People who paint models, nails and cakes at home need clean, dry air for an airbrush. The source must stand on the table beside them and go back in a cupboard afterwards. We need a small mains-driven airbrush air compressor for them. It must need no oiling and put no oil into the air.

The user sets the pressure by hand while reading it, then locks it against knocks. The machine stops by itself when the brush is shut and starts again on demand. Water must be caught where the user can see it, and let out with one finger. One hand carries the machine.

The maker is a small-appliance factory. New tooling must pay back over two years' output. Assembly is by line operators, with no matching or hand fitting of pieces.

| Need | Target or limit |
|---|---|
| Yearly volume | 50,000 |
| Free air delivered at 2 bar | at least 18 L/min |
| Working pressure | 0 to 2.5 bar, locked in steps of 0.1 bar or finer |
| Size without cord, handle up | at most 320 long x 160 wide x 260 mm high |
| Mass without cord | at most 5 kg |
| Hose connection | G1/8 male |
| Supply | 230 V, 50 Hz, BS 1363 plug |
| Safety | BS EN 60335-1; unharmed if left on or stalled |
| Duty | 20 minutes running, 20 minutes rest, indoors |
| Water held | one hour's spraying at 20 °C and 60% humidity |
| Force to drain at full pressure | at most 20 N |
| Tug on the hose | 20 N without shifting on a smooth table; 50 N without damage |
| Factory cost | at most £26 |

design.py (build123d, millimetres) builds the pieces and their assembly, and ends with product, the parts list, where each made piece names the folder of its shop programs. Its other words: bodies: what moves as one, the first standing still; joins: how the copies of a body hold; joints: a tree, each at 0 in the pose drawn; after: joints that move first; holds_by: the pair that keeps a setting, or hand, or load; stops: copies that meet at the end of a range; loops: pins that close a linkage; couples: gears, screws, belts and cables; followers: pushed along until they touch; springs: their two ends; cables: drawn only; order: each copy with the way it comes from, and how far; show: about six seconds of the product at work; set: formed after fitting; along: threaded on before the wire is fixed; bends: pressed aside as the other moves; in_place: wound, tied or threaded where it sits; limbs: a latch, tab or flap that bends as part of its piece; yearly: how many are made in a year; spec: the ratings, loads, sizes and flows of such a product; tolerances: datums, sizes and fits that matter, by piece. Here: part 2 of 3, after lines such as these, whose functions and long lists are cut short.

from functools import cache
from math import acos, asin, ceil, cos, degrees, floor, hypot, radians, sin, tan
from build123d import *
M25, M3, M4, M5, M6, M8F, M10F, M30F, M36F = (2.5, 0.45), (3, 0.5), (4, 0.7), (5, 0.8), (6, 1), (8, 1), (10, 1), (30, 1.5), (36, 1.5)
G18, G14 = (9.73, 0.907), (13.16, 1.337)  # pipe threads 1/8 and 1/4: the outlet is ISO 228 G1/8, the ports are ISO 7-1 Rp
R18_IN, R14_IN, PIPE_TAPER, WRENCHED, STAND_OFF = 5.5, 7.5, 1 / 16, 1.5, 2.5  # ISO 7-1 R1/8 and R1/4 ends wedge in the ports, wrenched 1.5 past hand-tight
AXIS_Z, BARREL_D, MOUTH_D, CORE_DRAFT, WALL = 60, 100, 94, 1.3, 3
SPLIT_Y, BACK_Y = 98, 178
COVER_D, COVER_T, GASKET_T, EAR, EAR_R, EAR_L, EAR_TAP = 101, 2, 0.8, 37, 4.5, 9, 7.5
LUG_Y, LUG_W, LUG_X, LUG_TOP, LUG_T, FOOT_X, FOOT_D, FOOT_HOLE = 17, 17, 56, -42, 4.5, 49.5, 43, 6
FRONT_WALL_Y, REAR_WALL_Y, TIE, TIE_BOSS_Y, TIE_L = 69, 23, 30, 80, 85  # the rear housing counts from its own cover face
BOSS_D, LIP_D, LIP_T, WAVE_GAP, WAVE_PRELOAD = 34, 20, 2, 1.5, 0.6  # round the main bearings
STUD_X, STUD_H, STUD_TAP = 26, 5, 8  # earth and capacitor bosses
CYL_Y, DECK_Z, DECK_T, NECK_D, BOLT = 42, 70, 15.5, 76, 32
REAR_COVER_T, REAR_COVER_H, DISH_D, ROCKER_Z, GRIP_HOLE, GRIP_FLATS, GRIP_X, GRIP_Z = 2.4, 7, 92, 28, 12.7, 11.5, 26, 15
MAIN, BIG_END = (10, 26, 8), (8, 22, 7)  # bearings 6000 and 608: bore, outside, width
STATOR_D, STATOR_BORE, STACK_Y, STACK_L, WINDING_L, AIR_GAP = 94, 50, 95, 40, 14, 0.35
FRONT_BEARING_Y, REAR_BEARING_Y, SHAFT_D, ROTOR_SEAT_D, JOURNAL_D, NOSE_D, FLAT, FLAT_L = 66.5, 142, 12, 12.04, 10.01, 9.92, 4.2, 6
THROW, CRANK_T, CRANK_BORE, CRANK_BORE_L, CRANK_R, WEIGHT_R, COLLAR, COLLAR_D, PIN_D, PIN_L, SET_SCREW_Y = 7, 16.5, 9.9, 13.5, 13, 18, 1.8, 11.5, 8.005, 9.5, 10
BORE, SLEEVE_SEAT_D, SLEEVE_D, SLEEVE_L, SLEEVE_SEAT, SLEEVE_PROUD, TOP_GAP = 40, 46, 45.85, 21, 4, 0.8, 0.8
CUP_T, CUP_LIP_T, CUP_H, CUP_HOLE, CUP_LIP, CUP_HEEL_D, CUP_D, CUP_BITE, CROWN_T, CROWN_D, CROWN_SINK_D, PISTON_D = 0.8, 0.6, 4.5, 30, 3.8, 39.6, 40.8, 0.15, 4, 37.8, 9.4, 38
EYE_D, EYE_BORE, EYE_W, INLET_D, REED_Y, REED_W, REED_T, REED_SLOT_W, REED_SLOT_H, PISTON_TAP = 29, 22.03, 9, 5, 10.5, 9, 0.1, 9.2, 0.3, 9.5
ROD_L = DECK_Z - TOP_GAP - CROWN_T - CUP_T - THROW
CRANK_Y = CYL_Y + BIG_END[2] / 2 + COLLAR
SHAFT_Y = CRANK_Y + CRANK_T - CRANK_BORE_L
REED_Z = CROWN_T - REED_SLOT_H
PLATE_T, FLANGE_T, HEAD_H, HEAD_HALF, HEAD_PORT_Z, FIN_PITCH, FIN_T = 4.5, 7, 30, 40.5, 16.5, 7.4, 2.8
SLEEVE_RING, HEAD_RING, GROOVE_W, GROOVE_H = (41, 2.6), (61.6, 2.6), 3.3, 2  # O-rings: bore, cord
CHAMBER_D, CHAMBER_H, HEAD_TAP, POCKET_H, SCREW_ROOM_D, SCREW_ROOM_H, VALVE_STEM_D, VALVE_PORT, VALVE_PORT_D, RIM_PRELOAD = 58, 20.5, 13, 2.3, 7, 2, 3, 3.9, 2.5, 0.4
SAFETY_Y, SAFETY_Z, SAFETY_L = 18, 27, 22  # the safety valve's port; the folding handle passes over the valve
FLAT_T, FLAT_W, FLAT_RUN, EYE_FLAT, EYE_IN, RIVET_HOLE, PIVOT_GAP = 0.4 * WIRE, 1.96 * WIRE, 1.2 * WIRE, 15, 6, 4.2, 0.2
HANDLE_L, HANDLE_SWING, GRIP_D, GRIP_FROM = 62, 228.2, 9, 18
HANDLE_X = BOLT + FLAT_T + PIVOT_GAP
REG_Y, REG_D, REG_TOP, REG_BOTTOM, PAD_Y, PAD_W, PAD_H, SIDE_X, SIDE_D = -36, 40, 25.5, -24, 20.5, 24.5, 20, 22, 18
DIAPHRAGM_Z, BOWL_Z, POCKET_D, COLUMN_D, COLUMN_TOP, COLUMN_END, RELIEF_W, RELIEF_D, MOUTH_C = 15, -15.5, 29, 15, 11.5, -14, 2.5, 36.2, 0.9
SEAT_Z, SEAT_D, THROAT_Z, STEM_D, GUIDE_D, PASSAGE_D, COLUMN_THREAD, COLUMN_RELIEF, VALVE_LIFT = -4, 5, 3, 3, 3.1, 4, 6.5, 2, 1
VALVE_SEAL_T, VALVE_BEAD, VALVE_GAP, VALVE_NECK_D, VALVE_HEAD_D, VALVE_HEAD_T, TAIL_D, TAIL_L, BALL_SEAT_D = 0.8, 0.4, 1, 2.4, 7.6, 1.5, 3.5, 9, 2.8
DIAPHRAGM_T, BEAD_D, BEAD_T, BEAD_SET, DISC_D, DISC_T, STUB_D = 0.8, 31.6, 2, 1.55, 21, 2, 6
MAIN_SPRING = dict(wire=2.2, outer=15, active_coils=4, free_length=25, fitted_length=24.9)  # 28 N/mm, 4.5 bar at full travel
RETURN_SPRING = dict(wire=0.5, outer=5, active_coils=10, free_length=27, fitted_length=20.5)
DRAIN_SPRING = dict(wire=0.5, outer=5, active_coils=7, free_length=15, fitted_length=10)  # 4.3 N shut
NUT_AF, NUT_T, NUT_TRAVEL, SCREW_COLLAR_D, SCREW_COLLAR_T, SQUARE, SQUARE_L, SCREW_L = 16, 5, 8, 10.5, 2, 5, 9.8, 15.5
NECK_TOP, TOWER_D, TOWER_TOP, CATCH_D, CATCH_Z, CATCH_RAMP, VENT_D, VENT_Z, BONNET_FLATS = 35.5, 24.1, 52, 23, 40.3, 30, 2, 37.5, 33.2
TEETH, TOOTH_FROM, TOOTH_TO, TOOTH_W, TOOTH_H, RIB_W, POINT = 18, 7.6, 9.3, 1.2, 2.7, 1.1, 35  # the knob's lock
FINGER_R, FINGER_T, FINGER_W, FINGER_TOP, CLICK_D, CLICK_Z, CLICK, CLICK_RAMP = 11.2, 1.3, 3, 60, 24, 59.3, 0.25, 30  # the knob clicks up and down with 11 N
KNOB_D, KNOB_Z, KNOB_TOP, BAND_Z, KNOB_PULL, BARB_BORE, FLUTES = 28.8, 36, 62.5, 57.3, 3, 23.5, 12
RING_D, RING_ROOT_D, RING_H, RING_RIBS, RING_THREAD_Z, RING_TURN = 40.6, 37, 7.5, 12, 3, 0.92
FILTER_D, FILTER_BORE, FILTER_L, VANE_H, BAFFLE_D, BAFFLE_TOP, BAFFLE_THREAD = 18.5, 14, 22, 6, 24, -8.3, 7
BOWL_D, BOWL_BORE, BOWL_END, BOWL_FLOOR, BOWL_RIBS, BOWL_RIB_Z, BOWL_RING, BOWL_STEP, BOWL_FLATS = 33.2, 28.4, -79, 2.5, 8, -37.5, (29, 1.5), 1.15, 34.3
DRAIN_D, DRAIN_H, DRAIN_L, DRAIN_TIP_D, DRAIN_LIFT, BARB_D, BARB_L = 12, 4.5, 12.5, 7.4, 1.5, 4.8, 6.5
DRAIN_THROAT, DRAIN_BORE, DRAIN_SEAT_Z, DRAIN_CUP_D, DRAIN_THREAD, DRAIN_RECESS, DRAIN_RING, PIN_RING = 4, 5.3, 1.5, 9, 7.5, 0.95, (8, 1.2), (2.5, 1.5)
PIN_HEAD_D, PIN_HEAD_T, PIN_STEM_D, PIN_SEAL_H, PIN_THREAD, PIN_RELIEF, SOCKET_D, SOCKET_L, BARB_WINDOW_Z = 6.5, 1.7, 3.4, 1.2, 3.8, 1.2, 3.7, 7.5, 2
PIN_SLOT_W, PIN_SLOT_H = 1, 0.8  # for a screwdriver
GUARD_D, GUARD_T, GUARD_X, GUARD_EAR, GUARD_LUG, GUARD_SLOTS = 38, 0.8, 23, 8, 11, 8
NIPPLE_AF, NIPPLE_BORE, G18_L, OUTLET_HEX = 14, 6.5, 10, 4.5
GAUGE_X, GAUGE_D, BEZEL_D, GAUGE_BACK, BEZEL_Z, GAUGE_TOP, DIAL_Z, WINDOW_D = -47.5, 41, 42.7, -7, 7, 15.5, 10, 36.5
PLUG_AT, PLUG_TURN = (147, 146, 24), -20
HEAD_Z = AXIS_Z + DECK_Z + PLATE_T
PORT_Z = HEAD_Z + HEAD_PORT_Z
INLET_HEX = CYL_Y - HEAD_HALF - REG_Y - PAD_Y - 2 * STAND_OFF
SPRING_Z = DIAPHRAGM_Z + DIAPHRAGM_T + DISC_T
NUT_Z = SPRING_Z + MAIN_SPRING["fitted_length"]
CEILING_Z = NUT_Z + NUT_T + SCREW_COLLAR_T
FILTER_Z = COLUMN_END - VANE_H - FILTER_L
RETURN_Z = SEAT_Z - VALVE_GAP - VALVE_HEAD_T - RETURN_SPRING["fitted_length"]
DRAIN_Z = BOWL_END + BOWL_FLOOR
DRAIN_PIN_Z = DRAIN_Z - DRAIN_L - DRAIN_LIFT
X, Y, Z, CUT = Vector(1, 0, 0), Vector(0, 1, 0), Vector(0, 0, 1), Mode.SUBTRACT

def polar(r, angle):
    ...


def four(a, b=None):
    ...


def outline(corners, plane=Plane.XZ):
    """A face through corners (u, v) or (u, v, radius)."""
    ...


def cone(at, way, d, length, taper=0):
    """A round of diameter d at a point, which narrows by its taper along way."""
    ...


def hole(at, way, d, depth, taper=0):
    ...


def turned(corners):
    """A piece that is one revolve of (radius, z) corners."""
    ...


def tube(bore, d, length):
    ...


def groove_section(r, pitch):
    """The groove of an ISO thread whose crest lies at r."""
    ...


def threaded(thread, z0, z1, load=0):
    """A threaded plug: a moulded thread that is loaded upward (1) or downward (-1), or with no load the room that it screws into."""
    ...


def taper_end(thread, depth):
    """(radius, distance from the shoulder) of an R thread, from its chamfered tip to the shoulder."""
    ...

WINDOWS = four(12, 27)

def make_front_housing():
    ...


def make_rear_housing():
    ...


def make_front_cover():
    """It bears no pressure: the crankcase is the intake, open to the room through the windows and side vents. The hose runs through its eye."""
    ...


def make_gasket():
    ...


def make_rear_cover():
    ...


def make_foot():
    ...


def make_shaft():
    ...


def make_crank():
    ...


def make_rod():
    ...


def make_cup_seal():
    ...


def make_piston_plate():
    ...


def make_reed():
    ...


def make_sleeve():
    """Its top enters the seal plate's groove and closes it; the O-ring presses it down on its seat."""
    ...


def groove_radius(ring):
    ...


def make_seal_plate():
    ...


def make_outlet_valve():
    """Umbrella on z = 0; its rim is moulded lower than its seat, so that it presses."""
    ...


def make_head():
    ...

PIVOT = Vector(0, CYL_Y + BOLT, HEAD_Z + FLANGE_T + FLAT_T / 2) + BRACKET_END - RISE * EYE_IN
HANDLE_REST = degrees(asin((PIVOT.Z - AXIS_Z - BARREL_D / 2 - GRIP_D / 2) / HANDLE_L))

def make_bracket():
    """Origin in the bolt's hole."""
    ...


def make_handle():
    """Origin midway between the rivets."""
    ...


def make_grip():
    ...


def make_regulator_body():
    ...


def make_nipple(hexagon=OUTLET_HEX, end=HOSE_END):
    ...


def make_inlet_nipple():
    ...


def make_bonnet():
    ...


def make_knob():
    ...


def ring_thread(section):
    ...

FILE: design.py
def make_ring():  # panel nut; its thread has one turn, along which the mould parts
    r, root, bore = RING_D / 2, RING_ROOT_D / 2, M30F[0] / 2
    with BuildPart() as part:
        with BuildSketch():
            Circle(root)
            with PolarLocations(root, RING_RIBS):
                Rectangle(6, 4.2)
        extrude(amount=RING_H, taper=2)
        add(cone((0, 0, 0), Z, RING_D + 1, 2))
        revolve(outline([(bore + 0.3, 0), (r, 0), (r - 0.15, RING_H - 1.6), (root - 0.4, RING_H), (bore + 0.3, RING_H), (bore, RING_THREAD_Z + 2.2), (bore, RING_THREAD_Z - 0.6)]), Axis.Z, mode=Mode.INTERSECT)
        add(ring_thread(groove_section(bore, M30F[1])))
    return part.part


SCREW_GROOVE = (NUT_T + NUT_TRAVEL, 0.75, 4)  # DIN 6799 4: depth under the collar, width, diameter
SCREW_RELIEF = (0, 1.5, 4.6)  # lets the nut run up to the collar, where the spring is slack

def make_adjusting_screw():  # M6 left hand
    r, collar = M6[0] / 2, SCREW_COLLAR_D / 2
    with BuildPart() as part:
        revolve(outline([(0, -SCREW_L), (r - 0.6, -SCREW_L), (r, 0.6 - SCREW_L), (r, 0), (collar, 0, 0.3), (collar, SCREW_COLLAR_T, 0.3), (0, SCREW_COLLAR_T)]), Axis.Z)
        for start, width, d in (SCREW_GROOVE, SCREW_RELIEF):
            with Locations((0, 0, -start - width)):
                add(tube(d, M6[0] + 1, width), mode=CUT)
        with BuildSketch(Plane.XY.offset(SCREW_COLLAR_T)):
            Rectangle(SQUARE, SQUARE)
        extrude(amount=SQUARE_L)
    return part.part


NUT = [(*polar(NUT_AF / 2 / cos(radians(30)), a), 2) for a in range(0, 360, 60)]


def make_adjusting_nut():
    with BuildPart() as part:
        extrude(outline(NUT, Plane.XY), NUT_T)
        Hole(M6[0] / 2)
    return part.part


def diaphragm_underside():
    """The fold bulges away from the pressure; the hole is stretched over the spring plate's stub."""
    return [(STUB_D / 2 - 0.3, 0), (DISC_D / 2 + 0.2, 0), (DISC_D / 2 + 1.3, 0.9), (POCKET_D / 2 - 1.9, 0.9), (POCKET_D / 2 - 0.8, 0), (BEAD_D / 2, 0)]


def make_diaphragm():
    under = diaphragm_underside()
    return turned([*under, (BEAD_D / 2, BEAD_T), (POCKET_D / 2 + 0.2, BEAD_T), (POCKET_D / 2, DIAPHRAGM_T), *[(r, z + DIAPHRAGM_T + 0.2 * (z > 0)) for r, z in under[-2::-1]]])


STUB_Z = COLUMN_TOP + VALVE_LIFT


def make_spring_plate():  # the stem's ball end shuts the coned relief hole at any tilt
    stub, r, vent = STUB_Z - DIAPHRAGM_Z - DIAPHRAGM_T, DISC_D / 2, 0.75
    return turned([(vent, stub + BALL_SEAT_D / 2 - vent), (BALL_SEAT_D / 2, stub), (STUB_D / 2 - 0.4, stub), (STUB_D / 2 - 0.03, stub + 0.8), (STUB_D / 2, 0), (r, 0), (r - 0.05, DISC_T),
                   (5.1, DISC_T, 0.3), (4.9, DISC_T + 2), (3.3, DISC_T + 2), (3.2, DISC_T, 0.5), (vent + 0.1, DISC_T)])


BALL_Z = STUB_Z - SEAT_Z + VALVE_GAP + BALL_SEAT_D / 2 - STEM_D / 2 / sin(radians(45))


def make_valve_stem():  # z = 0 is the face that carries the rubber
    stem, neck, head, tail, end = STEM_D / 2, VALVE_NECK_D / 2, VALVE_HEAD_D / 2, TAIL_D / 2, -VALVE_HEAD_T - TAIL_L
    with BuildPart() as part:
        revolve(outline([(0, BALL_Z), (stem, BALL_Z), (stem, VALVE_SEAL_T), (neck, VALVE_SEAL_T), (neck, 0), (head, 0), (head, -VALVE_HEAD_T), (tail, -VALVE_HEAD_T), (tail, end + 0.4), (tail - 0.4, end), (0, end)]), Axis.Z)
        with Locations((0, 0, BALL_Z)):
            Sphere(stem, arc_size1=0, align=None)
    return part.part


def make_valve_seal():  # vulcanised on the stem and keyed in its neck; the bead meets the seat
    neck, r, top = VALVE_NECK_D / 2, VALVE_HEAD_D / 2, VALVE_SEAL_T + VALVE_BEAD
    return turned([(neck, 0), (r, 0), (r - 0.3, top, 0.35), (r - 1, top, 0.35), (r - 1.4, VALVE_SEAL_T), (neck, VALVE_SEAL_T)])


def make_swirl_vane():
    with BuildPart() as part:
        revolve(outline([(5.4, 0), (9.6, 0), (9.55, 1.8), (7.3, 1.8, 0.5), (7.2, VANE_H), (5.5, VANE_H)]), Axis.Z)
        blade = extrude(outline([(-2, 0), (2, 0), (1.9, 3.6), (1, 3.6), (-1.95, 0.8)], Plane.YZ.offset(6.5)), 7.5, mode=Mode.PRIVATE)
        with PolarLocations(0, 8):
            add(blade & cone((0, 0, 0), Z, BOWL_BORE - 1, 4, 2))
    return part.part


def make_filter():  # porous, drawn solid
    return tube(FILTER_BORE, FILTER_D, FILTER_L)


BAFFLE_L, BAFFLE_WINDOW_Z, BAFFLE_SKIRT = BAFFLE_TOP - FILTER_Z, RETURN_Z - FILTER_Z + 3.5, -6


def baffle_bore():
    return cone((0, 0, BAFFLE_L), -Z, 6.5, BAFFLE_TOP - RETURN_Z, 0.5)


def baffle_window(way):
    return cone(way * 6 + Z * BAFFLE_WINDOW_Z, -way, PASSAGE_D + 0.1, 6, 1)


def make_baffle():
    """z = 0 is the filter's seat; the stem carries the return spring and leads the air up to the valve."""
    r, cup, seat, shoulder = BAFFLE_D / 2, FILTER_D / 2 + 0.15, RETURN_Z - FILTER_Z, BAFFLE_L - BAFFLE_THREAD
    with BuildPart() as part:
        revolve(outline([(0, shoulder), (5.1, shoulder), (5.4, 0, 0.8), (cup, 0), (cup + 0.05, 2), (cup + 1.3, 2), (cup + 1.4, -1.5), (r - 0.05, BAFFLE_SKIRT + 2), (r, BAFFLE_SKIRT),
                         (r - 1.6, BAFFLE_SKIRT), (cup - 0.3, -2, 0.5), (3.4, -2, 0.5), (3.2, seat - 2, 0.5), (0, seat - 2)]), Axis.Z)
        with Locations((0, 0, -FILTER_Z)):
            add(threaded(M10F, BAFFLE_TOP - BAFFLE_THREAD - 1, BAFFLE_TOP, -1))
        add([baffle_bore(), baffle_window(X), baffle_window(-X)], mode=CUT)
        for angle in range(20, 380, 90):  # notches let the water down
            hole((*polar(r + 1.5, angle), 0), -Z, 4.6, -BAFFLE_SKIRT, 1)
    return part.part


BOWL_COLLAR_Z = REG_BOTTOM - 0.5  # the ribs end clear of the body


def bowl_room():
    """The O-ring lies inside a lip, which backs it and seats on the body."""
    bore, lip = BOWL_BORE / 2, BOWL_RING[0] / 2 + BOWL_RING[1]
    return turned([(0, BOWL_END), (4.05, BOWL_END), (4.1, DRAIN_Z - DRAIN_RECESS), (5.45, DRAIN_Z - DRAIN_RECESS), (5.5, DRAIN_Z), (7.5, DRAIN_Z, 3), (bore - 1, BOWL_END + 5.6, 3.6),
                   (bore, BOWL_Z - BOWL_STEP), (lip - 0.03, BOWL_Z - BOWL_STEP), (lip, BOWL_Z), (0, BOWL_Z)])


def make_bowl():
    r = BOWL_D / 2
    with BuildPart() as part:
        add(threaded(M36F, BOWL_COLLAR_Z, BOWL_Z, -1))
        Box(REG_D, BOWL_FLATS, -4 * BOWL_COLLAR_Z, mode=Mode.INTERSECT)  # flats keep the mould's seam out of the thread
        revolve(outline([(0, BOWL_COLLAR_Z), (r, BOWL_COLLAR_Z), (r - 0.55, BOWL_END + 4, 6), (8, BOWL_END, 6), (0, BOWL_END)]), Axis.Z)
        with BuildSketch(Plane.XY.offset(BOWL_COLLAR_Z)):
            with PolarLocations(r, BOWL_RIBS):
                Rectangle(2, 3.4)
        extrude(amount=BOWL_RIB_Z - BOWL_COLLAR_Z, taper=0.8)
        add(bowl_room(), mode=CUT)
    return part.part


def make_guard():
    """z = 0 is its rim, under the regulator body, which holds it even when the bowl has burst."""
    r, inside, floor_z = GUARD_D / 2, GUARD_D / 2 - GUARD_T, BOWL_END - 0.5 - REG_BOTTOM
    with BuildPart() as part:
        with BuildSketch(Plane.XY.offset(-GUARD_T)):
            Circle(REG_D / 2)
            SlotCenterToCenter(2 * GUARD_X, GUARD_EAR)
        extrude(amount=GUARD_T)
        add(turned([(0, floor_z - GUARD_T), (r, floor_z - GUARD_T, 2.5), (r, 0), (0, 0)]))
        add(turned([(0, floor_z), (inside, floor_z, 1.7), (inside, 0), (0, 0)]), mode=CUT)
        hole((0, 0, floor_z), -Z, 13, GUARD_T)  # the drain and its nut pass through
        for x in (-GUARD_X, GUARD_X):
            hole((x, 0, 0), -Z, 3.4, GUARD_T)
        with BuildSketch(Plane.XY.offset(floor_z + 4)):
            with PolarLocations(r, GUARD_SLOTS):
                Rectangle(4, 5)
        extrude(amount=28, mode=CUT)
    return part.part


DRAIN_LEDGE_Z = DRAIN_SPRING["fitted_length"] - DRAIN_L - DRAIN_LIFT


def drain_profile():
    """z = 0 is the floor of the bowl."""
    r, shank, tip = DRAIN_D / 2, M8F[0] / 2, DRAIN_TIP_D / 2 - 0.3
    return [(tip - 0.3, -DRAIN_L), (tip, 0.3 - DRAIN_L), (tip, -DRAIN_THREAD - 0.6), (shank, -DRAIN_THREAD), (shank, 0), (r, 0), (r, DRAIN_H - 0.4), (r - 0.4, DRAIN_H)]


def make_drain_body():
    cup, throat, bore = DRAIN_CUP_D / 2, DRAIN_THROAT / 2, DRAIN_BORE / 2
    return turned([*drain_profile(), (cup, DRAIN_H), (cup, DRAIN_SEAT_Z), (throat, DRAIN_SEAT_Z), (throat, DRAIN_LEDGE_Z), (bore, DRAIN_LEDGE_Z), (bore, -DRAIN_L)])


PIN_NECK_Z = DRAIN_L + DRAIN_LIFT + DRAIN_SEAT_Z


def drain_pin_profile():
    """z = 0 is the spring's seat on the barb; the head presses an O-ring on the seat, and can't pass the throat."""
    screw, stem, neck, head, tip, top = M25[0] / 2, PIN_STEM_D / 2, PIN_RING[0] / 2, PIN_HEAD_D / 2, SOCKET_L - PIN_THREAD, PIN_NECK_Z + PIN_SEAL_H
    return [(screw - 0.3, tip), (screw, tip + 0.3), (screw, SOCKET_L - PIN_RELIEF), (screw - 0.3, SOCKET_L - PIN_RELIEF), (screw - 0.3, SOCKET_L), (stem, SOCKET_L), (stem, PIN_NECK_Z - 0.2), (neck, PIN_NECK_Z - 0.2),
            (neck, top), (head, top), (head, top + PIN_HEAD_T - 0.4), (head - 0.4, top + PIN_HEAD_T)]

def make_drain_pin():
    """A driver in the head's slot draws it tight on the barb."""
    profile = drain_pin_profile()
    tip, top = profile[0][1], profile[-1][1]
    with BuildPart() as part:
        revolve(outline([(0, tip), *profile, (0, top)]), Axis.Z)
        with Locations((0, 0, top)):
            Box(2 * PIN_HEAD_D, PIN_SLOT_W, 2 * PIN_SLOT_H, mode=CUT)
    return part.part


def barb_profile():
    barb, socket = BARB_D / 2, SOCKET_D / 2
    return [(barb - 0.7, -BARB_L), (barb, 2 - BARB_L), (barb, -3.5), (barb - 0.5, -3.5), (barb - 0.5, -2), (barb + 0.6, -2), (barb + 0.6, 0), (socket, 0), (socket, SOCKET_L)]


def make_drain_barb():
    """Screwed on the pin; it carries the spring, and the water leaves through its window and bore."""
    bore = (M25[0] - M25[1]) / 2
    with BuildPart() as part:
        revolve(outline([(bore, -BARB_L), *barb_profile(), (bore, SOCKET_L)]), Axis.Z)
        hole((0, 0, SOCKET_L), -Z, M25[0], PIN_THREAD + 1)
        hole((-SOCKET_D, 0, BARB_WINDOW_Z), X, 1.5, 2 * SOCKET_D)
    return part.part


def make_spring(spring):  # the envelope of its coils
    return tube(spring["outer"] - 2 * spring["wire"], spring["outer"], spring["fitted_length"])


# Bought parts
def make_screw(d, length, head_d, head_h, socket=0):
    with BuildPart() as part:
        revolve(outline([(0, -length), (d / 2 - 0.4, -length), (d / 2, 0.4 - length), (d / 2, 0), (head_d / 2, 0), (head_d / 2, head_h, 0.5 if socket else head_h * 0.6), (0, head_h)]), Axis.Z)
        with BuildSketch(Plane.XY.offset(head_h)):
            if socket:
                RegularPolygon(socket / 2, 6, major_radius=False)
            else:
                Rectangle(d * 1.1, d / 4)
                Rectangle(d / 4, d * 1.1)
        extrude(amount=-head_h * 0.55, mode=CUT)
    return part.part


def make_o_ring(ring):
    with BuildPart() as part:
        Torus(groove_radius(ring), ring[1] / 2)
    return part.part


def make_e_clip(groove, d, t):
    with BuildPart() as part:
        add(tube(groove, d, t))
        Box(d, groove * 0.84, 3 * t, align=(Align.MIN, Align.CENTER, Align.CENTER), mode=CUT)
    return part.part


def make_nut(d, af, t):
    with BuildPart() as part:
        with BuildSketch():
            RegularPolygon(af / 2, 6, major_radius=False)
            Circle(d / 2, mode=CUT)
        extrude(amount=t)
    return part.part


def make_bearing_ring(size, split, outer):
    bore, d, width = size
    r = split / 2 + 0.05 * outer
    far = d / 2 if outer else bore / 2
    return turned([(far, 0), (r + 0.25 * outer, 0), (r, width / 2 - 1), (r - 0.6, width / 2), (r, width / 2 + 1), (r + 0.25 * outer, width), (far, width)])


def make_wave_washer():
    """Three waves, drawn free; in their room they press with 20 N."""
    t, height = 0.3, WAVE_GAP + WAVE_PRELOAD
    rims = [Edge.make_spline([Vector(*polar(r, a), (height - t) / 2 * (1 + cos(radians(3 * a)))) for a in range(0, 360, 15)], periodic=True) for r in (10.5, 12.7)]
    return Solid.extrude(Face.make_surface_from_curves(*rims), Z * t)


def make_stator():
    r, bore, coil = STATOR_D / 2, STATOR_BORE / 2, 35
    with BuildPart() as part:
        revolve(outline([(bore, 0), (bore + 2, 0), (bore + 2, -WINDING_L, 3), (coil, -WINDING_L, 3), (coil, 0), (r, 0), (r, STACK_L), (coil, STACK_L), (coil, STACK_L + WINDING_L, 3),
                         (bore + 2, STACK_L + WINDING_L, 3), (bore + 2, STACK_L), (bore, STACK_L)]), Axis.Z)
        with Locations(four(TIE)):
            Hole(2.6, 60)
    return part.part


def make_rotor():
    r, bore = STATOR_BORE / 2 - AIR_GAP, SHAFT_D / 2
    return turned([(bore, 0), (15, 0), (15, -4), (r - 1, -4), (r - 1, 0), (r, 0), (r, STACK_L), (r - 1, STACK_L), (r - 1, STACK_L + 4), (15, STACK_L + 4), (15, STACK_L), (bore, STACK_L)])


SWITCH_L = 38


def make_pressure_switch():
    with BuildPart() as part:
        revolve(outline([(0, -R18_IN), *[(r, STAND_OFF - z) for r, z in taper_end(G18, R18_IN)], (6, STAND_OFF), (6, 8), (12, 8, 2), (12, 22), (10.5, 22), (10.5, SWITCH_L, 3), (0, SWITCH_L)]), Axis.Z)
        with Locations((0, 0, STAND_OFF)):
            add(make_nut(8, 14, 8 - STAND_OFF))
        hole((0, 0, -R18_IN), Z, 3, 12)
    return part.part

def make_safety_valve():
    """Origin in its port's face; drawn shut."""
    with BuildPart() as part:
        revolve(outline([(0, -R18_IN), *[(r, STAND_OFF - z) for r, z in taper_end(G18, R18_IN)], (5.5, STAND_OFF), (5.5, 7), (5, 7), (5, SAFETY_L, 2), (0, SAFETY_L)]), Axis.Z)
        with Locations((0, 0, STAND_OFF)):
            add(make_nut(8, 12, 4.5))
        hole((0, 0, -R18_IN), Z, 3, 10)
    return part.part


def make_capacitor():
    """Origin under the hole of its tab."""
    with BuildPart() as part:
        with Locations((STUD_X, 0, 9.5 - STUD_H)):
            Box(38, 28, 18)
        with Locations((1.5, 0, 1)):
            Box(12, 10, 2)
        Hole(2.2, 3)
    return part.part


def make_rocker():
    with BuildPart() as part:
        Box(21, 15, 2, align=(Align.CENTER, Align.CENTER, Align.MIN))
        Box(19, 12.7, 11, align=(Align.CENTER, Align.CENTER, Align.MAX))
        extrude(outline([(-8.3, 2), (8.3, 2), (8.3, 5.1), (0, 3.1), (-8.3, 3)]), 5, both=True)
        for x in (-1, 1):
            extrude(outline([(x * 9.4, -REAR_COVER_T), (x * 10.1, -REAR_COVER_T), (x * 9.4, -7)]), 3, both=True)
            with Locations((x * 3.5, 0, -14)):
                Box(0.8, 4.8, 6.2)
    return part.part


CORD_D = 6.4


def make_cord_grip():
    r, bore = GRIP_HOLE / 2, CORD_D / 2
    with BuildPart() as part:
        revolve(outline([(bore, 4), (r + 1, 4, 1), (r + 1.5, 0), (r, 0), (r, -REAR_COVER_T), (r + 0.5, -REAR_COVER_T), (r - 0.6, -7), (bore, -7)]), Axis.Z)
        with GridLocations(GRIP_FLATS + 4, 1, 2, 1):
            Box(4, GRIP_HOLE, 8, align=(Align.CENTER, Align.CENTER, Align.MAX), mode=CUT)
    return part.part


def make_grommet():
    return turned([(4, -1.5), (8, -1.5, 0.6), (8, 0), (6.2, 0), (6.2, WALL), (6.9, WALL), (5.6, WALL + 2.5), (4, WALL + 2.5)])


def make_ring_terminal():
    with BuildPart() as part:
        add(tube(4.3, 8, 0.8))
        with Locations((0, -6.5, 0.4)):
            Box(3.6, 6, 0.8)
        add(cone((0, -8, 1.8), -Y, 3.6, 7))
    return part.part


STEM_AF, STEM_FROM, STEM_TO = 11, 12, -GAUGE_X - SIDE_X - STAND_OFF
STEM_END = STEM_TO + STAND_OFF + R18_IN


def make_gauge_case():
    r, bezel, window = GAUGE_D / 2, BEZEL_D / 2, WINDOW_D / 2
    with BuildPart() as part:
        revolve(outline([(0, GAUGE_BACK), (r, GAUGE_BACK, 1.5), (r, BEZEL_Z), (bezel, BEZEL_Z), (bezel, GAUGE_TOP, 1.2), (window, GAUGE_TOP), (window, GAUGE_TOP - 0.8), (window + 1, GAUGE_TOP - 0.8),
                         (window + 1, GAUGE_TOP - 2), (window, GAUGE_TOP - 2), (window, DIAL_Z - 0.5), (0, DIAL_Z - 0.5)]), Axis.Z)
        with Locations((STEM_FROM, 0, 0)):
            Box(20, STEM_AF, STEM_AF, align=(Align.MIN, Align.CENTER, Align.CENTER), mode=CUT)
    return part.part


def make_gauge_stem():
    with BuildPart() as part:
        revolve(outline([(STEM_FROM, 0), (STEM_FROM, 8), (STEM_TO - 1.5, 8), (STEM_TO, 5.4), *[(STEM_TO + x, r) for r, x in taper_end(G18, R18_IN)[::-1]], (STEM_END, 0)]), Axis.X)
        Box(80, STEM_AF, STEM_AF, mode=Mode.INTERSECT)
        hole((STEM_END, 0, 0), -X, 2.5, 12)
    return part.part


SWEEP, ZERO_ANGLE = 270, 315


def make_gauge_dial():
    with BuildPart() as part:
        add([tube(2, WINDOW_D, 0.5), tube(WINDOW_D - 1, WINDOW_D, GAUGE_TOP - DIAL_Z - 1.7)])
        with BuildSketch(Plane.XY.offset(0.5)):
            for k in range(36):  # 0 to 7 bar in fifths
                length = 2 if k % 5 else 3.6
                with PolarLocations(16.5 - length / 2, 1, ZERO_ANGLE - k * SWEEP / 35):
                    Rectangle(length, 0.4)
        extrude(amount=-0.2, mode=CUT)
    return part.part


def make_gauge_pointer():
    with BuildPart() as part:
        extrude(outline([(-6, -1.4), (14.5, -0.2), (14.5, 0.2), (-6, 1.4)], Plane.XY.offset(1.2)), 0.4)
        add(cone((0, 0, 1), Z, 5, 1))
        add(cone((0, 0, -0.5), Z, 1.9, 1.5))
    return part.part


def make_gauge_window():
    return turned([(0, 0), (WINDOW_D / 2 + 1, 0), (WINDOW_D / 2 + 1, 1.2), (0, 1.2)])


def make_plug():
    """BS 1363; origin between the live and neutral pins, which point to -x."""
    with BuildPart() as part:
        extrude(outline([(-33, -12, 9), (-3, -24, 8), (17, -24, 6), (17, 24, 6), (-3, 24, 8), (-33, 12, 9)], Plane.YZ), 20)
        fillet(part.edges().group_by(Axis.X)[-1], 5)
        add(cone((10, 16, 0), Y, 11, 13, 6))
        for z in (-1, 1):
            with Locations((0, 0, z * 11.1)):
                Box(9, 4, 6.35, align=(Align.MAX, Align.CENTER, Align.CENTER))
        with Locations((13, 4, 43)):  # thumb hollow
            Sphere(21, mode=CUT)
    return part.part


def make_plug_pin(length, across, high):
    with BuildPart() as part:
        Box(length, across, high, align=(Align.MAX, Align.CENTER, Align.CENTER))
        chamfer(part.edges().group_by(Axis.X)[0], 1.2)
    return part.part


BACK, FORE = Rot(-90, 0, 0), Rot(90, 0, 0)  # a piece's z points to the back, or to the front
MOTOR, REG, HEAD = Pos(0, 0, AXIS_Z), Pos(0, REG_Y, PORT_Z), Pos(0, CYL_Y, HEAD_Z)
PLATE, ROD = HEAD * Pos(0, 0, -PLATE_T), Pos(0, CYL_Y, AXIS_Z + THROW)
CROWN, GAUGE, PLUG = ROD * Pos(0, 0, ROD_L + CUP_T), REG * Pos(GAUGE_X, 0, 0), Pos(PLUG_AT) * Rot(0, 0, PLUG_TURN)
REAR = MOTOR * Pos(0, BACK_Y, 0) * Rot(0, 0, 180)
PANEL, STUDS = REAR * FORE, REAR * Pos(0, REAR_WALL_Y - STUD_H, 0) * FORE
HANDLE = Pos(PIVOT) * Rot(-HANDLE_REST, 0, 0)


def lift(z):
    return Pos(0, 0, z)


def along(y):
    return MOTOR * Pos(0, y, 0) * BACK


if __name__ == "__main__":
    cover_screw, bolt, foot, bracket = make_screw(4, 8, 7, 2.6), make_screw(5, 25, 8.5, 5, 4), make_foot(), make_bracket()
    rivet = turned([(0, 2.4), (3.5, 2.4, 2.3), (3.5, 0), (2, 0), (2, -5), (3.5, -5), (3.5, -7.4, 2.3), (0, -7.4)])
    bearings = (FRONT_BEARING_Y, REAR_BEARING_Y)
    big_end = ROD * FORE * lift(-BIG_END[2] / 2)
    assembly = Compound(children=[
        MOTOR * make_front_housing(),  # Front housing-1
        REAR * make_rear_housing(),  # Rear housing-1
        MOTOR * FORE * make_gasket(),  # Gasket-1
        MOTOR * FORE * lift(GASKET_T) * make_front_cover(),  # Front cover-1
        PANEL * make_rear_cover(),  # Rear cover-1
        *[MOTOR * FORE * Pos(x, y, GASKET_T + COVER_T) * cover_screw for x, y in four(EAR)],  # Cover screw
        *[PANEL * Pos(x, y, REAR_COVER_T) * cover_screw for x, y in four(EAR)],  # Cover screw
        *[along(BACK_Y - REAR_WALL_Y) * Pos(x, y) * make_screw(4, TIE_L, 7, 2.6) for x, y in four(TIE)],  # Tie screw
        *[Pos(x, y) * foot for y in (LUG_Y, BACK_Y - LUG_Y) for x in (-FOOT_X, FOOT_X)],  # Foot
        along(STACK_Y) * make_stator(),  # Stator-1
        along(STACK_Y) * make_rotor(),  # Rotor-1
        along(SHAFT_Y) * make_shaft(),  # Shaft-1
        *[along(y) * make_bearing_ring(MAIN, 15.1, False) for y in bearings],  # Main bearing inner
        *[along(y) * make_bearing_ring(MAIN, 15.1, True) for y in bearings],  # Main bearing outer
        along(REAR_BEARING_Y + MAIN[2] - WAVE_PRELOAD / 2) * make_wave_washer(),  # Wave washer-1
        MOTOR * Pos(0, CRANK_Y, 0) * FORE * make_crank(),  # Crank-1
        MOTOR * Pos(0, CRANK_Y + SET_SCREW_Y, FLAT + 8) * turned([(0, -8), (1.9, -8), (2.5, -7.4), (2.5, 0), (1.3, 0), (1.3, -2.3), (0, -2.3)]),  # Set screw, thread lock-1
        big_end * make_bearing_ring(BIG_END, 12.5, False),  # Rod bearing inner-1
        big_end * make_bearing_ring(BIG_END, 12.5, True),  # Rod bearing outer-1
        big_end * lift(BIG_END[2] + 0.02) * Rot(0, 0, -90) * make_e_clip(7, 14, 0.9),  # Crank clip-1
        ROD * make_rod(),  # Rod-1
        ROD * lift(ROD_L) * make_cup_seal(),  # Cup seal-1
        CROWN * make_piston_plate(),  # Piston plate-1
        CROWN * lift(REED_Z - 0.2) * turned([(0, -12), (2, -12), (2, -2.48), (4.48, 0), (1.3, 0), (1.3, -1.8), (0, -1.8)]),  # Piston screw, thread lock-1
        CROWN * lift(REED_Z) * make_reed(),  # Reed-1
        CROWN * Pos(0, -REED_Y, REED_Z + REED_T) * make_screw(3, 10, 5.6, 2.4),  # Reed screw, thread lock-1
        PLATE * lift(-SLEEVE_L) * make_sleeve(),  # Sleeve-1
        PLATE * lift(SLEEVE_PROUD + GROOVE_H / 2) * make_o_ring(SLEEVE_RING),  # Sleeve seal-1
        PLATE * make_seal_plate(),  # Seal plate-1
        HEAD * make_outlet_valve(),  # Outlet valve-1
        HEAD * lift(-GROOVE_H / 2) * make_o_ring(HEAD_RING),  # Head seal-1
        HEAD * make_head(),  # Head-1
        *[HEAD * Pos(x, -BOLT, FLANGE_T) * tube(5.3, 10, 1) for x in (-BOLT, BOLT)],  # Washer
        *[HEAD * Pos(x, y, FLANGE_T + (FLAT_T if y > 0 else 1)) * bolt for x, y in four(BOLT)],  # Head bolt, thread lock
        *[HEAD * Pos(x, BOLT, FLANGE_T + FLAT_T / 2) * bracket for x in (-BOLT, BOLT)],  # Bracket
        HANDLE * make_handle(),  # Handle-1
        HANDLE * make_grip(),  # Grip-1
        *[Pos(PIVOT) * Rot(0, 90 * side, 0) * lift(HANDLE_X + FLAT_T / 2) * rivet for side in (-1, 1)],  # Rivet
        HEAD * Pos(0, HEAD_HALF, HEAD_PORT_Z) * BACK * make_pressure_switch(),  # Pressure switch-1
        HEAD * Pos(0, SAFETY_Y, SAFETY_Z) * make_safety_valve(),  # Safety valve-1
        STUDS * Pos(STUD_X, 0) * Rot(0, 0, 180) * make_capacitor(),  # Capacitor-1
        STUDS * Pos(STUD_X, 0, 2) * cover_screw,  # Capacitor screw-1
        STUDS * Pos(-STUD_X, 0) * tube(4.3, 8, 0.5),  # Earth washer-1
        STUDS * Pos(-STUD_X, 0, 0.5) * make_ring_terminal(),  # Earth terminal-1
        STUDS * Pos(-STUD_X, 0, 1.3) * cover_screw,  # Earth screw-1
        REAR * Pos(WINDOWS[2][0], REAR_WALL_Y, WINDOWS[2][1]) * BACK * make_grommet(),  # Grommet-1
        PANEL * Pos(0, ROCKER_Z, REAR_COVER_H) * make_rocker(),  # Rocker switch-1
        *[PANEL * Pos(-GRIP_X, z, REAR_COVER_H) * make_cord_grip() for z in (-GRIP_Z, GRIP_Z)],  # Cord grip
        PLUG * make_plug(),  # Plug-1
        PLUG * Pos(0, -22.2, 0) * make_plug_pin(22.7, 8, 4),  # Earth pin-1
        *[PLUG * Pos(-9, 0, z) * make_plug_pin(8.7, 4, 6.35) for z in (-11.1, 11.1)],  # Plug pin
        REG * Pos(0, PAD_Y + STAND_OFF, 0) * BACK * make_inlet_nipple(),  # Inlet nipple-1
        REG * Pos(0, -PAD_Y - STAND_OFF, 0) * FORE * Rot(0, 0, 90) * make_nipple(),  # Outlet nipple-1
        REG * make_regulator_body(),  # Regulator body-1
        REG * lift(DIAPHRAGM_Z) * make_diaphragm(),  # Diaphragm-1
        REG * lift(DIAPHRAGM_Z + DIAPHRAGM_T) * make_spring_plate(),  # Spring plate-1
        REG * lift(SPRING_Z) * make_spring(MAIN_SPRING),  # Main spring-1
        REG * lift(NUT_Z) * make_adjusting_nut(),  # Adjusting nut-1
        REG * lift(NUT_Z + NUT_T) * make_adjusting_screw(),  # Adjusting screw-1
        REG * lift(NUT_Z - NUT_TRAVEL - 0.72) * make_e_clip(4, 9, 0.7),  # Screw clip-1
        REG * make_bonnet(),  # Bonnet-1
        REG * lift(REG_TOP) * make_ring(),  # Ring-1
        REG * make_knob(),  # Knob-1
        REG * lift(SEAT_Z - VALVE_GAP) * make_valve_stem(),  # Valve stem-1
        REG * lift(SEAT_Z - VALVE_GAP) * make_valve_seal(),  # Valve seal-1
        REG * lift(RETURN_Z) * make_spring(RETURN_SPRING),  # Return spring-1
        REG * lift(COLUMN_END - VANE_H) * make_swirl_vane(),  # Swirl vane-1
        REG * lift(FILTER_Z) * make_filter(),  # Filter-1

        REG * lift(FILTER_Z) * make_baffle(),  # Baffle-1
        REG * lift(BOWL_Z - BOWL_STEP / 2) * make_o_ring(BOWL_RING),  # Bowl seal-1
        REG * make_bowl(),  # Bowl-1
        REG * lift(REG_BOTTOM) * make_guard(),  # Guard-1
        *[REG * Pos(x, 0, REG_BOTTOM - GUARD_T) * Rot(180, 0, 0) * make_screw(3, 8, 5.6, 2.4) for x in (-GUARD_X, GUARD_X)],  # Guard screw
        REG * lift(DRAIN_Z) * make_drain_body(),  # Drain body-1
        REG * lift(DRAIN_Z - DRAIN_RECESS / 2) * make_o_ring(DRAIN_RING),  # Drain seal-1
        REG * lift(BOWL_END - 3.5) * tube(M8F[0], 10.5, 3.5),  # Drain nut-1
        REG * lift(DRAIN_PIN_Z) * make_drain_pin(),  # Drain pin-1
        REG * lift(DRAIN_PIN_Z) * make_drain_barb(),  # Drain barb-1
        REG * lift(DRAIN_PIN_Z) * make_spring(DRAIN_SPRING),  # Drain spring-1
        REG * lift(DRAIN_PIN_Z + PIN_NECK_Z + PIN_SEAL_H / 2) * make_o_ring(PIN_RING),  # Pin seal-1
        GAUGE * make_gauge_case(),  # Gauge case-1
        GAUGE * make_gauge_stem(),  # Gauge stem-1
        GAUGE * lift(DIAL_Z - 0.5) * make_gauge_dial(),  # Gauge dial-1
        GAUGE * lift(DIAL_Z) * Rot(0, 0, ZERO_ANGLE) * make_gauge_pointer(),  # Gauge pointer-1
        GAUGE * lift(GAUGE_TOP - 2) * make_gauge_window(),  # Gauge window-1
    ])


def made(name, material, finish, **more):
    return {name: {"folder": name.lower().replace(" ", "_"), "material": material, "finish": finish, **more}}


def bought(name, what, **more):
    return {name: {"bought": what, **more}}


def male(thread, start, end):
    return {"male": True, "d": thread[0], "pitch": thread[1], "from": list(start), "to": list(end)}


def female(thread, start, end):
    return {**male(thread, start, end), "male": False}


def o_ring(name, ring, rubber="NBR"):
    return bought(name, f"ORING {ring[0]}x{ring[1]}", material=f"rubber {rubber}")


def put(*copies, way=Z, travel=40, **more):
    return {"put": list(copies), "from": list(way), "travel": travel, **more}


def screwed(copy, thread, turns, way, travel):
    return {"put": [copy], "path": [list(way * turns * thread[1]), list(way * travel)], "lead": thread[1], "at": on_regulator(0)}


def group(name, first, *steps):
    return {"group": name, "steps": [{"put": [first]}, *steps]}


def copies(name, first, last):
    return [f"{name}-{k}" for k in range(first, last + 1)]


def on_regulator(z, x=0, y=0):
    return [x, REG_Y + y, PORT_Z + z]


def held(datums, *features):
    return {"general": "ISO 2768-mK", "datums": [list(at) for at in datums], "features": list(features)}


def fit(at, size, **more):
    return {"at": list(at), "size": size, **more}


def place(at, within=0.05):
    return {"at": list(at), "place": within}


def wire(colour, d, *points):
    return {"d": d, "finish": f"{colour} plastic", "through": [["frame", list(at), list(way)] for at, way in points]}


A380, BRASS, ACETAL, NICKEL = "aluminium A380", "brass C360", "acetal (POM)", "nickel"
PAN_SCREW = dict(finish="chrome", material="steel", grams=1.5, threads=[male(M4, (0, 0, 0), (0, 0, -8))])
PAN_NAME, GAUGE_NAME, PLUG_NAME = "cross-head pan screw M4 x 8, JIS B 1111", "pressure gauge 40 mm, 0 to 7 bar, R1/8 radial stem", "moulded mains plug BS 1363 with 3 A fuse"
R14_END = male(G14, (0, 0, -1.5), (0, 0, -STAND_OFF - R14_IN))
FINGERS = [("left finger", -1), ("right finger", 1)]
GAUGE_PARTS = ["Gauge case-1", "Gauge stem-1", "Gauge dial-1", "Gauge pointer-1", "Gauge window-1"]
CORD_IN, LEAD_IN = Vector(GRIP_X, BACK_Y, AXIS_Z - GRIP_Z), Vector(GRIP_X, BACK_Y, AXIS_Z + GRIP_Z)
COIL_Y, TAB, FLOOR = STACK_Y + STACK_L + WINDING_L, Vector(3.5, BACK_Y + REAR_COVER_H - 17, AXIS_Z + ROCKER_Z), CORD_D / 2

SWITCH_END, GRIP_OUT = Vector(0, CYL_Y + HEAD_HALF + SWITCH_L, PORT_Z), Y * (REAR_COVER_H + 4)
HANK_X, HANK_R, OVER = 36, 28, 10  # the cord's turns behind the motor, and its height where it lies on itself


def hank_turn(y, z):
    """A half turn of the cord, about a centre at y."""
    return [((HANK_X, y - HANK_R, z), -X), ((HANK_X - HANK_R, y, z), Y), ((HANK_X, y + HANK_R, z), X)]


def to_stator(x, z):
    """A motor lead's way through the grommet."""
    return [((x - WINDOWS[2][0], y, AXIS_Z + WINDOWS[2][1] + z), -Y) for y in (BACK_Y - REAR_WALL_Y + 3, COIL_Y)]


product = {
    "name": "Airbrush compressor",
    "yearly": 50000,
    "pieces": {
        **made("Front housing", A380, "silver paint"),
        **made("Rear housing", A380, "silver paint"),
        **made("Front cover", "aluminium 5052-H32", "#03678f anodised"),
        **made("Gasket", "card", "#cfc8b8 card"),
        **made("Rear cover", "PC-ABS V0", "black plastic"),
        **made("Foot", "rubber NR", "black rubber"),
        **made("Shaft", "steel C45", "steel"),
        **made("Crank", "sintered steel", "blackened steel"),
        **made("Rod", A380, "aluminium"),
        **made("Cup seal", "PTFE", "#4a4038 plastic", flexible=True),
        **made("Piston plate", A380, "aluminium"),
        **made("Reed", "stainless spring steel 301", "stainless steel", flexible=True),
        **made("Sleeve", "aluminium 6061-T6", "dark grey anodised"),
        **made("Seal plate", A380, "black paint"),
        **made("Outlet valve", "silicone", "white rubber"),
        **made("Head", A380, "silver paint", threads=[female(G18, (0, SAFETY_Y, SAFETY_Z), (0, SAFETY_Y, CHAMBER_H)), *[female(G18, (0, y * HEAD_HALF, HEAD_PORT_Z), (0, y * (HEAD_HALF - HEAD_TAP), HEAD_PORT_Z)) for y in (-1, 1)]]),
        **made("Bracket", "cold-heading steel C10C", NICKEL),
        **made("Handle", "cold-heading steel C10C", NICKEL),
        **made("Grip", "TPE", "black plastic"),
        **made("Inlet nipple", BRASS, NICKEL, threads=[R14_END, male(G18, (0, 0, INLET_HEX + 1), (0, 0, INLET_HEX + STAND_OFF + R18_IN))]),
        **made("Outlet nipple", BRASS, NICKEL, threads=[R14_END, male(G18, (0, 0, OUTLET_HEX + 1.5), (0, 0, OUTLET_HEX + G18_L))]),
        **made("Regulator body", "zinc", "black paint", threads=[female(G18, (-SIDE_X, 0, 0), (9 - SIDE_X, 0, 0)), *[female(G14, (0, y * PAD_Y, 0), (0, y * (PAD_Y - 8), 0)) for y in (-1, 1)]]),
        **made("Diaphragm", "rubber NBR", "black rubber"),
        **made("Spring plate", ACETAL, "white plastic"),
        **made("Main spring", "spring steel", "blackened steel"),
        **made("Adjusting nut", "steel DC01", "zinc steel", threads=[female(M6, (0, 0, 0), (0, 0, NUT_T))]),
        **made("Adjusting screw", "cold-heading steel C10C", "zinc steel", threads=[male(M6, (0, 0, 0), (0, 0, -SCREW_L))]),
        **made("Bonnet", "PA6-GF30", "black plastic"),
        **made("Ring", "ABS", "#f5341c plastic"),
        **made("Knob", ACETAL, "black plastic"),
        **made("Valve stem", BRASS, "brass"),
        **made("Return spring", "stainless steel 304", "stainless steel"),
        **made("Swirl vane", ACETAL, "white plastic"),
        **made("Filter", "sintered bronze", "bronze"),
        **made("Baffle", ACETAL, "white plastic"),
        **made("Bowl", "PC", "clear"),
        **made("Guard", "steel DC01", NICKEL),
        **made("Drain body", BRASS, NICKEL),
        **made("Drain pin", BRASS, NICKEL, threads=[male(M25, (0, 0, SOCKET_L - PIN_RELIEF), (0, 0, SOCKET_L - PIN_THREAD))]),
        **made("Drain spring", "stainless steel 304", "stainless steel"),
        **made("Drain barb", BRASS, NICKEL, threads=[female(M25, (0, 0, SOCKET_L), (0, 0, SOCKET_L - PIN_THREAD - 1))]),
        **made("Valve seal", "rubber NBR", "black rubber"),
        **bought("Cover screw", f"{PAN_NAME}, with nylon locking patch", **PAN_SCREW),
        **bought("Capacitor screw", f"{PAN_NAME}, with nylon locking patch", **PAN_SCREW),
        **bought("Earth screw", PAN_NAME, **PAN_SCREW),
        **bought("Tie screw", f"cross-head tie screw M4 x {TIE_L}", material="steel", finish="zinc steel", grams=9, threads=[male(M4, (0, 0, 25 - TIE_L), (0, 0, -TIE_L))]),
        **bought("Set screw, thread lock", "ISO4026 M5x8"),
        **bought("Piston screw, thread lock", "ISO10642 M4x12"),
        **bought("Reed screw, thread lock", "ISO7045 M3x10"),
        **bought("Head bolt, thread lock", "ISO4762 M5x25", finish=NICKEL),
        **bought("Washer", "ISO7089 M5"),
        **bought("Rivet", "RIVET 4x5", finish=NICKEL),
        **bought("Drain nut", "knurled ring nut M8 x 1", material="brass", finish=NICKEL, grams=1, threads=[female(M8F, (0, 0, 0), (0, 0, 3.5))]),  # drawn without its knurl
        **bought("Crank clip", "DIN6799 7"),
        **bought("Screw clip", "DIN6799 4"),
        **bought("Main bearing inner", "BEARING 6000"),
        **bought("Main bearing outer", "BEARING 6000"),
        **bought("Rod bearing inner", "BEARING 608"),
        **bought("Rod bearing outer", "BEARING 608"),
        **bought("Wave washer", "wave spring washer 21 x 25.4 x 0.3, 2.1 high", material="spring steel", finish="blackened steel", grams=0.4, flexible=True),
        **o_ring("Sleeve seal", SLEEVE_RING, "FKM"), **o_ring("Head seal", HEAD_RING, "FKM"),
        **o_ring("Bowl seal", BOWL_RING), **o_ring("Drain seal", DRAIN_RING), **o_ring("Pin seal", PIN_RING),
        **bought("Stator", "wound stator of a 4-pole capacitor motor, 230 V 125 W, with thermal protector", material="steel", finish="copper", grams=1650),
        **bought("Rotor", "die-cast cage rotor 49 x 40, 1450 rpm", material="steel", finish="steel", grams=560),
        **bought("Capacitor", "run capacitor CBB61 5 uF 450 V", material="PBT-GF30", finish="black plastic", grams=28),
        **bought("Rocker switch", "snap-in rocker switch 250 V 6 A, 19 x 13", material="PA6", finish="red plastic", grams=5),
        **bought("Pressure switch", "pressure switch R1/8 with sheathed two-core lead, 250 V 6 A, off at 4 bar (3.7 to 4.3), on at 3 bar", material="brass", finish="steel", grams=45, threads=[male(G18, (0, 0, STAND_OFF), (0, 0, -R18_IN))]),
        **bought("Safety valve", "safety valve R1/8, opens at 4.7 to 5.3 bar, passes 20 L/min at 5.5 bar", material="brass", finish="brass", grams=14, threads=[male(G18, (0, 0, STAND_OFF), (0, 0, -R18_IN))]),
        **bought("Guard screw", "cross-head pan screw M3 x 8, ISO 7045, with nylon locking patch", material="steel", finish="zinc steel", grams=0.7, threads=[male(M3, (0, 0, 0), (0, 0, -8))]),
        **bought("Cord grip", "snap-in strain relief bushing for a hole 12.7 x 11.5", material="PA6", finish="black plastic", grams=1),
        **bought("Grommet", "push-in rubber grommet for a 12.5 mm hole in a 3 mm wall", material="rubber EPDM", finish="black rubber", grams=0.6),
        **bought("Earth washer", "toothed lock washer DIN 6798 A 4.3", material="spring steel", finish="zinc steel", grams=0.2),  # drawn without its teeth
        **bought("Earth terminal", "crimp ring terminal M4", material="brass", finish="tin", grams=0.6),
        **bought("Plug", PLUG_NAME, material="PVC", finish="black plastic", grams=40),
        **bought("Earth pin", PLUG_NAME, material="brass", finish=NICKEL, grams=6),
        **bought("Plug pin", PLUG_NAME, material="brass", finish=NICKEL, grams=1.8),
        **bought("Gauge case", GAUGE_NAME, material="steel", finish="black paint", grams=25),
        **bought("Gauge stem", GAUGE_NAME, material="brass", finish="brass", grams=20, threads=[male(G18, (STEM_TO, 0, 0), (STEM_END, 0, 0))]),
        **bought("Gauge dial", GAUGE_NAME, material="aluminium", finish="white paint", grams=1.5),
        **bought("Gauge pointer", GAUGE_NAME, material="aluminium", finish="black paint", grams=0.2),
        **bought("Gauge window", GAUGE_NAME, material="acrylic", finish="clear", grams=1.5),
    },
    "bodies": {
        "frame": ["Front housing-1"],
        "rotor": ["Shaft-1", "Rotor-1", *copies("Main bearing inner", 1, 2), "Crank-1", "Set screw, thread lock-1", "Rod bearing inner-1", "Crank clip-1"],
        "piston": ["Rod-1", "Rod bearing outer-1", "Cup seal-1", "Piston plate-1", "Piston screw, thread lock-1", "Reed-1", "Reed screw, thread lock-1"],  # reed and umbrella flex with the air
        "handle": ["Handle-1", "Grip-1"],
        "screw": ["Adjusting screw-1", "Screw clip-1"],
        "knob": ["Knob-1"],
        "nut": ["Adjusting nut-1"],
        "valve": ["Valve stem-1", "Valve seal-1", "Spring plate-1"],  # the plate rests on the stem and lifts off it to vent
        "drain": ["Drain pin-1", "Drain barb-1", "Pin seal-1"],
        "pointer": ["Gauge pointer-1"],
    },
    "joins": [
        *[[end, "Head-1", "glue"] for end in ("Inlet nipple-1", "Pressure switch-1", "Safety valve-1")],  # taper threads, wrenched tight on anaerobic pipe sealant
        *[[end, "Regulator body-1", "glue"] for end in ("Inlet nipple-1", "Outlet nipple-1", "Gauge stem-1")],
        ["Stator-1", "Rear housing-1", "press"],  # shrunk into the warmed housing
        ["Rod bearing outer-1", "Rod-1", "glue"],  # retaining compound, against the eye's lip
        ["Rotor-1", "Shaft-1", "press"], ["Crank-1", "Shaft-1", "press"], ["Rod bearing inner-1", "Crank-1", "press"],
        *[[ring, "Shaft-1", "press"] for ring in copies("Main bearing inner", 1, 2)],
        ["Grip-1", "Handle-1", "overmould"], ["Valve seal-1", "Valve stem-1", "overmould"], ["Outlet valve-1", "Seal plate-1", "snap"], ["Grommet-1", "Rear housing-1", "snap"],
        *[[foot, "Front housing-1", "snap"] for foot in copies("Foot", 1, 2)], *[[foot, "Rear housing-1", "snap"] for foot in copies("Foot", 3, 4)],
        *[[part, "Rear cover-1", "snap"] for part in ("Rocker switch-1", "Cord grip-1", "Cord grip-2")],
    ],
    "joints": [
        {"name": "motor", "type": "hinge", "on": "frame", "moves": "rotor", "at": [0, FRONT_BEARING_Y + 4, AXIS_Z], "axis": [0, 1, 0]},
        {"name": "big end", "type": "hinge", "on": "rotor", "moves": "piston", "at": [0, CYL_Y, AXIS_Z + THROW], "axis": [0, 1, 0]},
        {"name": "handle", "type": "hinge", "on": "frame", "moves": "handle", "at": [BOLT, PIVOT.Y, PIVOT.Z], "axis": [1, 0, 0], "range": [0, HANDLE_SWING], "holds_by": "hand"},
        {"name": "set", "type": "hinge", "on": "frame", "moves": "screw", "at": on_regulator(CEILING_Z), "axis": [0, 0, -1], "range": [0, 360 * NUT_TRAVEL / M6[1]], "after": {"pull": KNOB_PULL}, "holds_by": ["Knob-1", "Bonnet-1"]},
        {"name": "pull", "type": "slide", "on": "screw", "moves": "knob", "at": on_regulator(BAND_Z), "axis": [0, 0, 1], "range": [0, KNOB_PULL], "holds_by": ["Bonnet-1", "Knob-1"]},
        {"name": "nut", "type": "slide", "on": "frame", "moves": "nut", "at": on_regulator(NUT_Z), "axis": [0, 0, -1], "range": [0, NUT_TRAVEL]},
        {"name": "valve", "type": "slide", "on": "frame", "moves": "valve", "at": on_regulator(COLUMN_TOP - 4), "axis": [0, 0, -1], "range": [0, VALVE_LIFT], "after": {"pull": KNOB_PULL, "set": 720}, "holds_by": "load"},  # it opens whenever the main spring beats the outlet pressure
        {"name": "drain", "type": "slide", "on": "frame", "moves": "drain", "at": on_regulator(DRAIN_Z), "axis": [0, 0, 1], "range": [0, DRAIN_LIFT]},
        {"name": "pointer", "type": "hinge", "on": "frame", "moves": "pointer", "at": on_regulator(DIAL_Z, GAUGE_X), "axis": [0, 0, -1], "range": [0, SWEEP], "holds_by": "load"},
    ],
    "limbs": [{"name": name, "of": "Bonnet-1", "box": [[min(side * TOOTH_TO + side * 0.1, side * KNOB_D / 2), -FINGER_W, TOWER_TOP + 0.5], [max(side * TOOTH_TO + side * 0.1, side * KNOB_D / 2), FINGER_W, KNOB_TOP]],
               "at": on_regulator(TOWER_TOP + 0.5, x=side * (FINGER_R - FINGER_T / 2)), "axis": [0, -side, 0], "range": [0, 2.5]} for name, side in FINGERS],
    "followers": [{"joint": name, "between": [name, "Knob-1"], "toward": -1} for name, _ in FINGERS],
    "loops": [{"between": ["frame", "piston"], "type": "slot", "along": [0, 0, 1], "at": [0, CYL_Y, AXIS_Z + THROW + ROD_L + CUP_LIP], "axis": [0, 1, 0]}],  # no pin: the cup rocks and slides in the sleeve
    "couples": [{"follows": "nut", "drive": "set", "ratio": M6[1] / 360, "between": ["Adjusting nut-1", "Adjusting screw-1"], "left": True}],
    "stops": [
        {"joint": "handle", "at": 0, "between": ["Grip-1", "Rear housing-1"]},
        {"joint": "handle", "at": HANDLE_SWING, "between": ["Grip-1", "Head-1"]},
        *[{"joint": "pull", "at": at, "between": ["Knob-1", "Bonnet-1"]} for at in (0, KNOB_PULL)],
        {"joint": "valve", "at": VALVE_LIFT, "between": ["Spring plate-1", "Regulator body-1"]},
        {"joint": "drain", "at": DRAIN_LIFT, "between": ["Drain barb-1", "Drain body-1"]},
    ],
    "bends": [["Diaphragm-1", "Spring plate-1"], ["Cup seal-1", "Sleeve-1"]],
    "springs": [
        {"copy": "Main spring-1", "from": ["valve", on_regulator(SPRING_Z)], "to": ["nut", on_regulator(NUT_Z)]},
        {"copy": "Return spring-1", "from": ["frame", on_regulator(RETURN_Z)], "to": ["valve", on_regulator(RETURN_Z + RETURN_SPRING["fitted_length"])]},
        {"copy": "Drain spring-1", "from": ["drain", on_regulator(DRAIN_PIN_Z)], "to": ["frame", on_regulator(DRAIN_Z + DRAIN_LEDGE_Z)]},
    ],
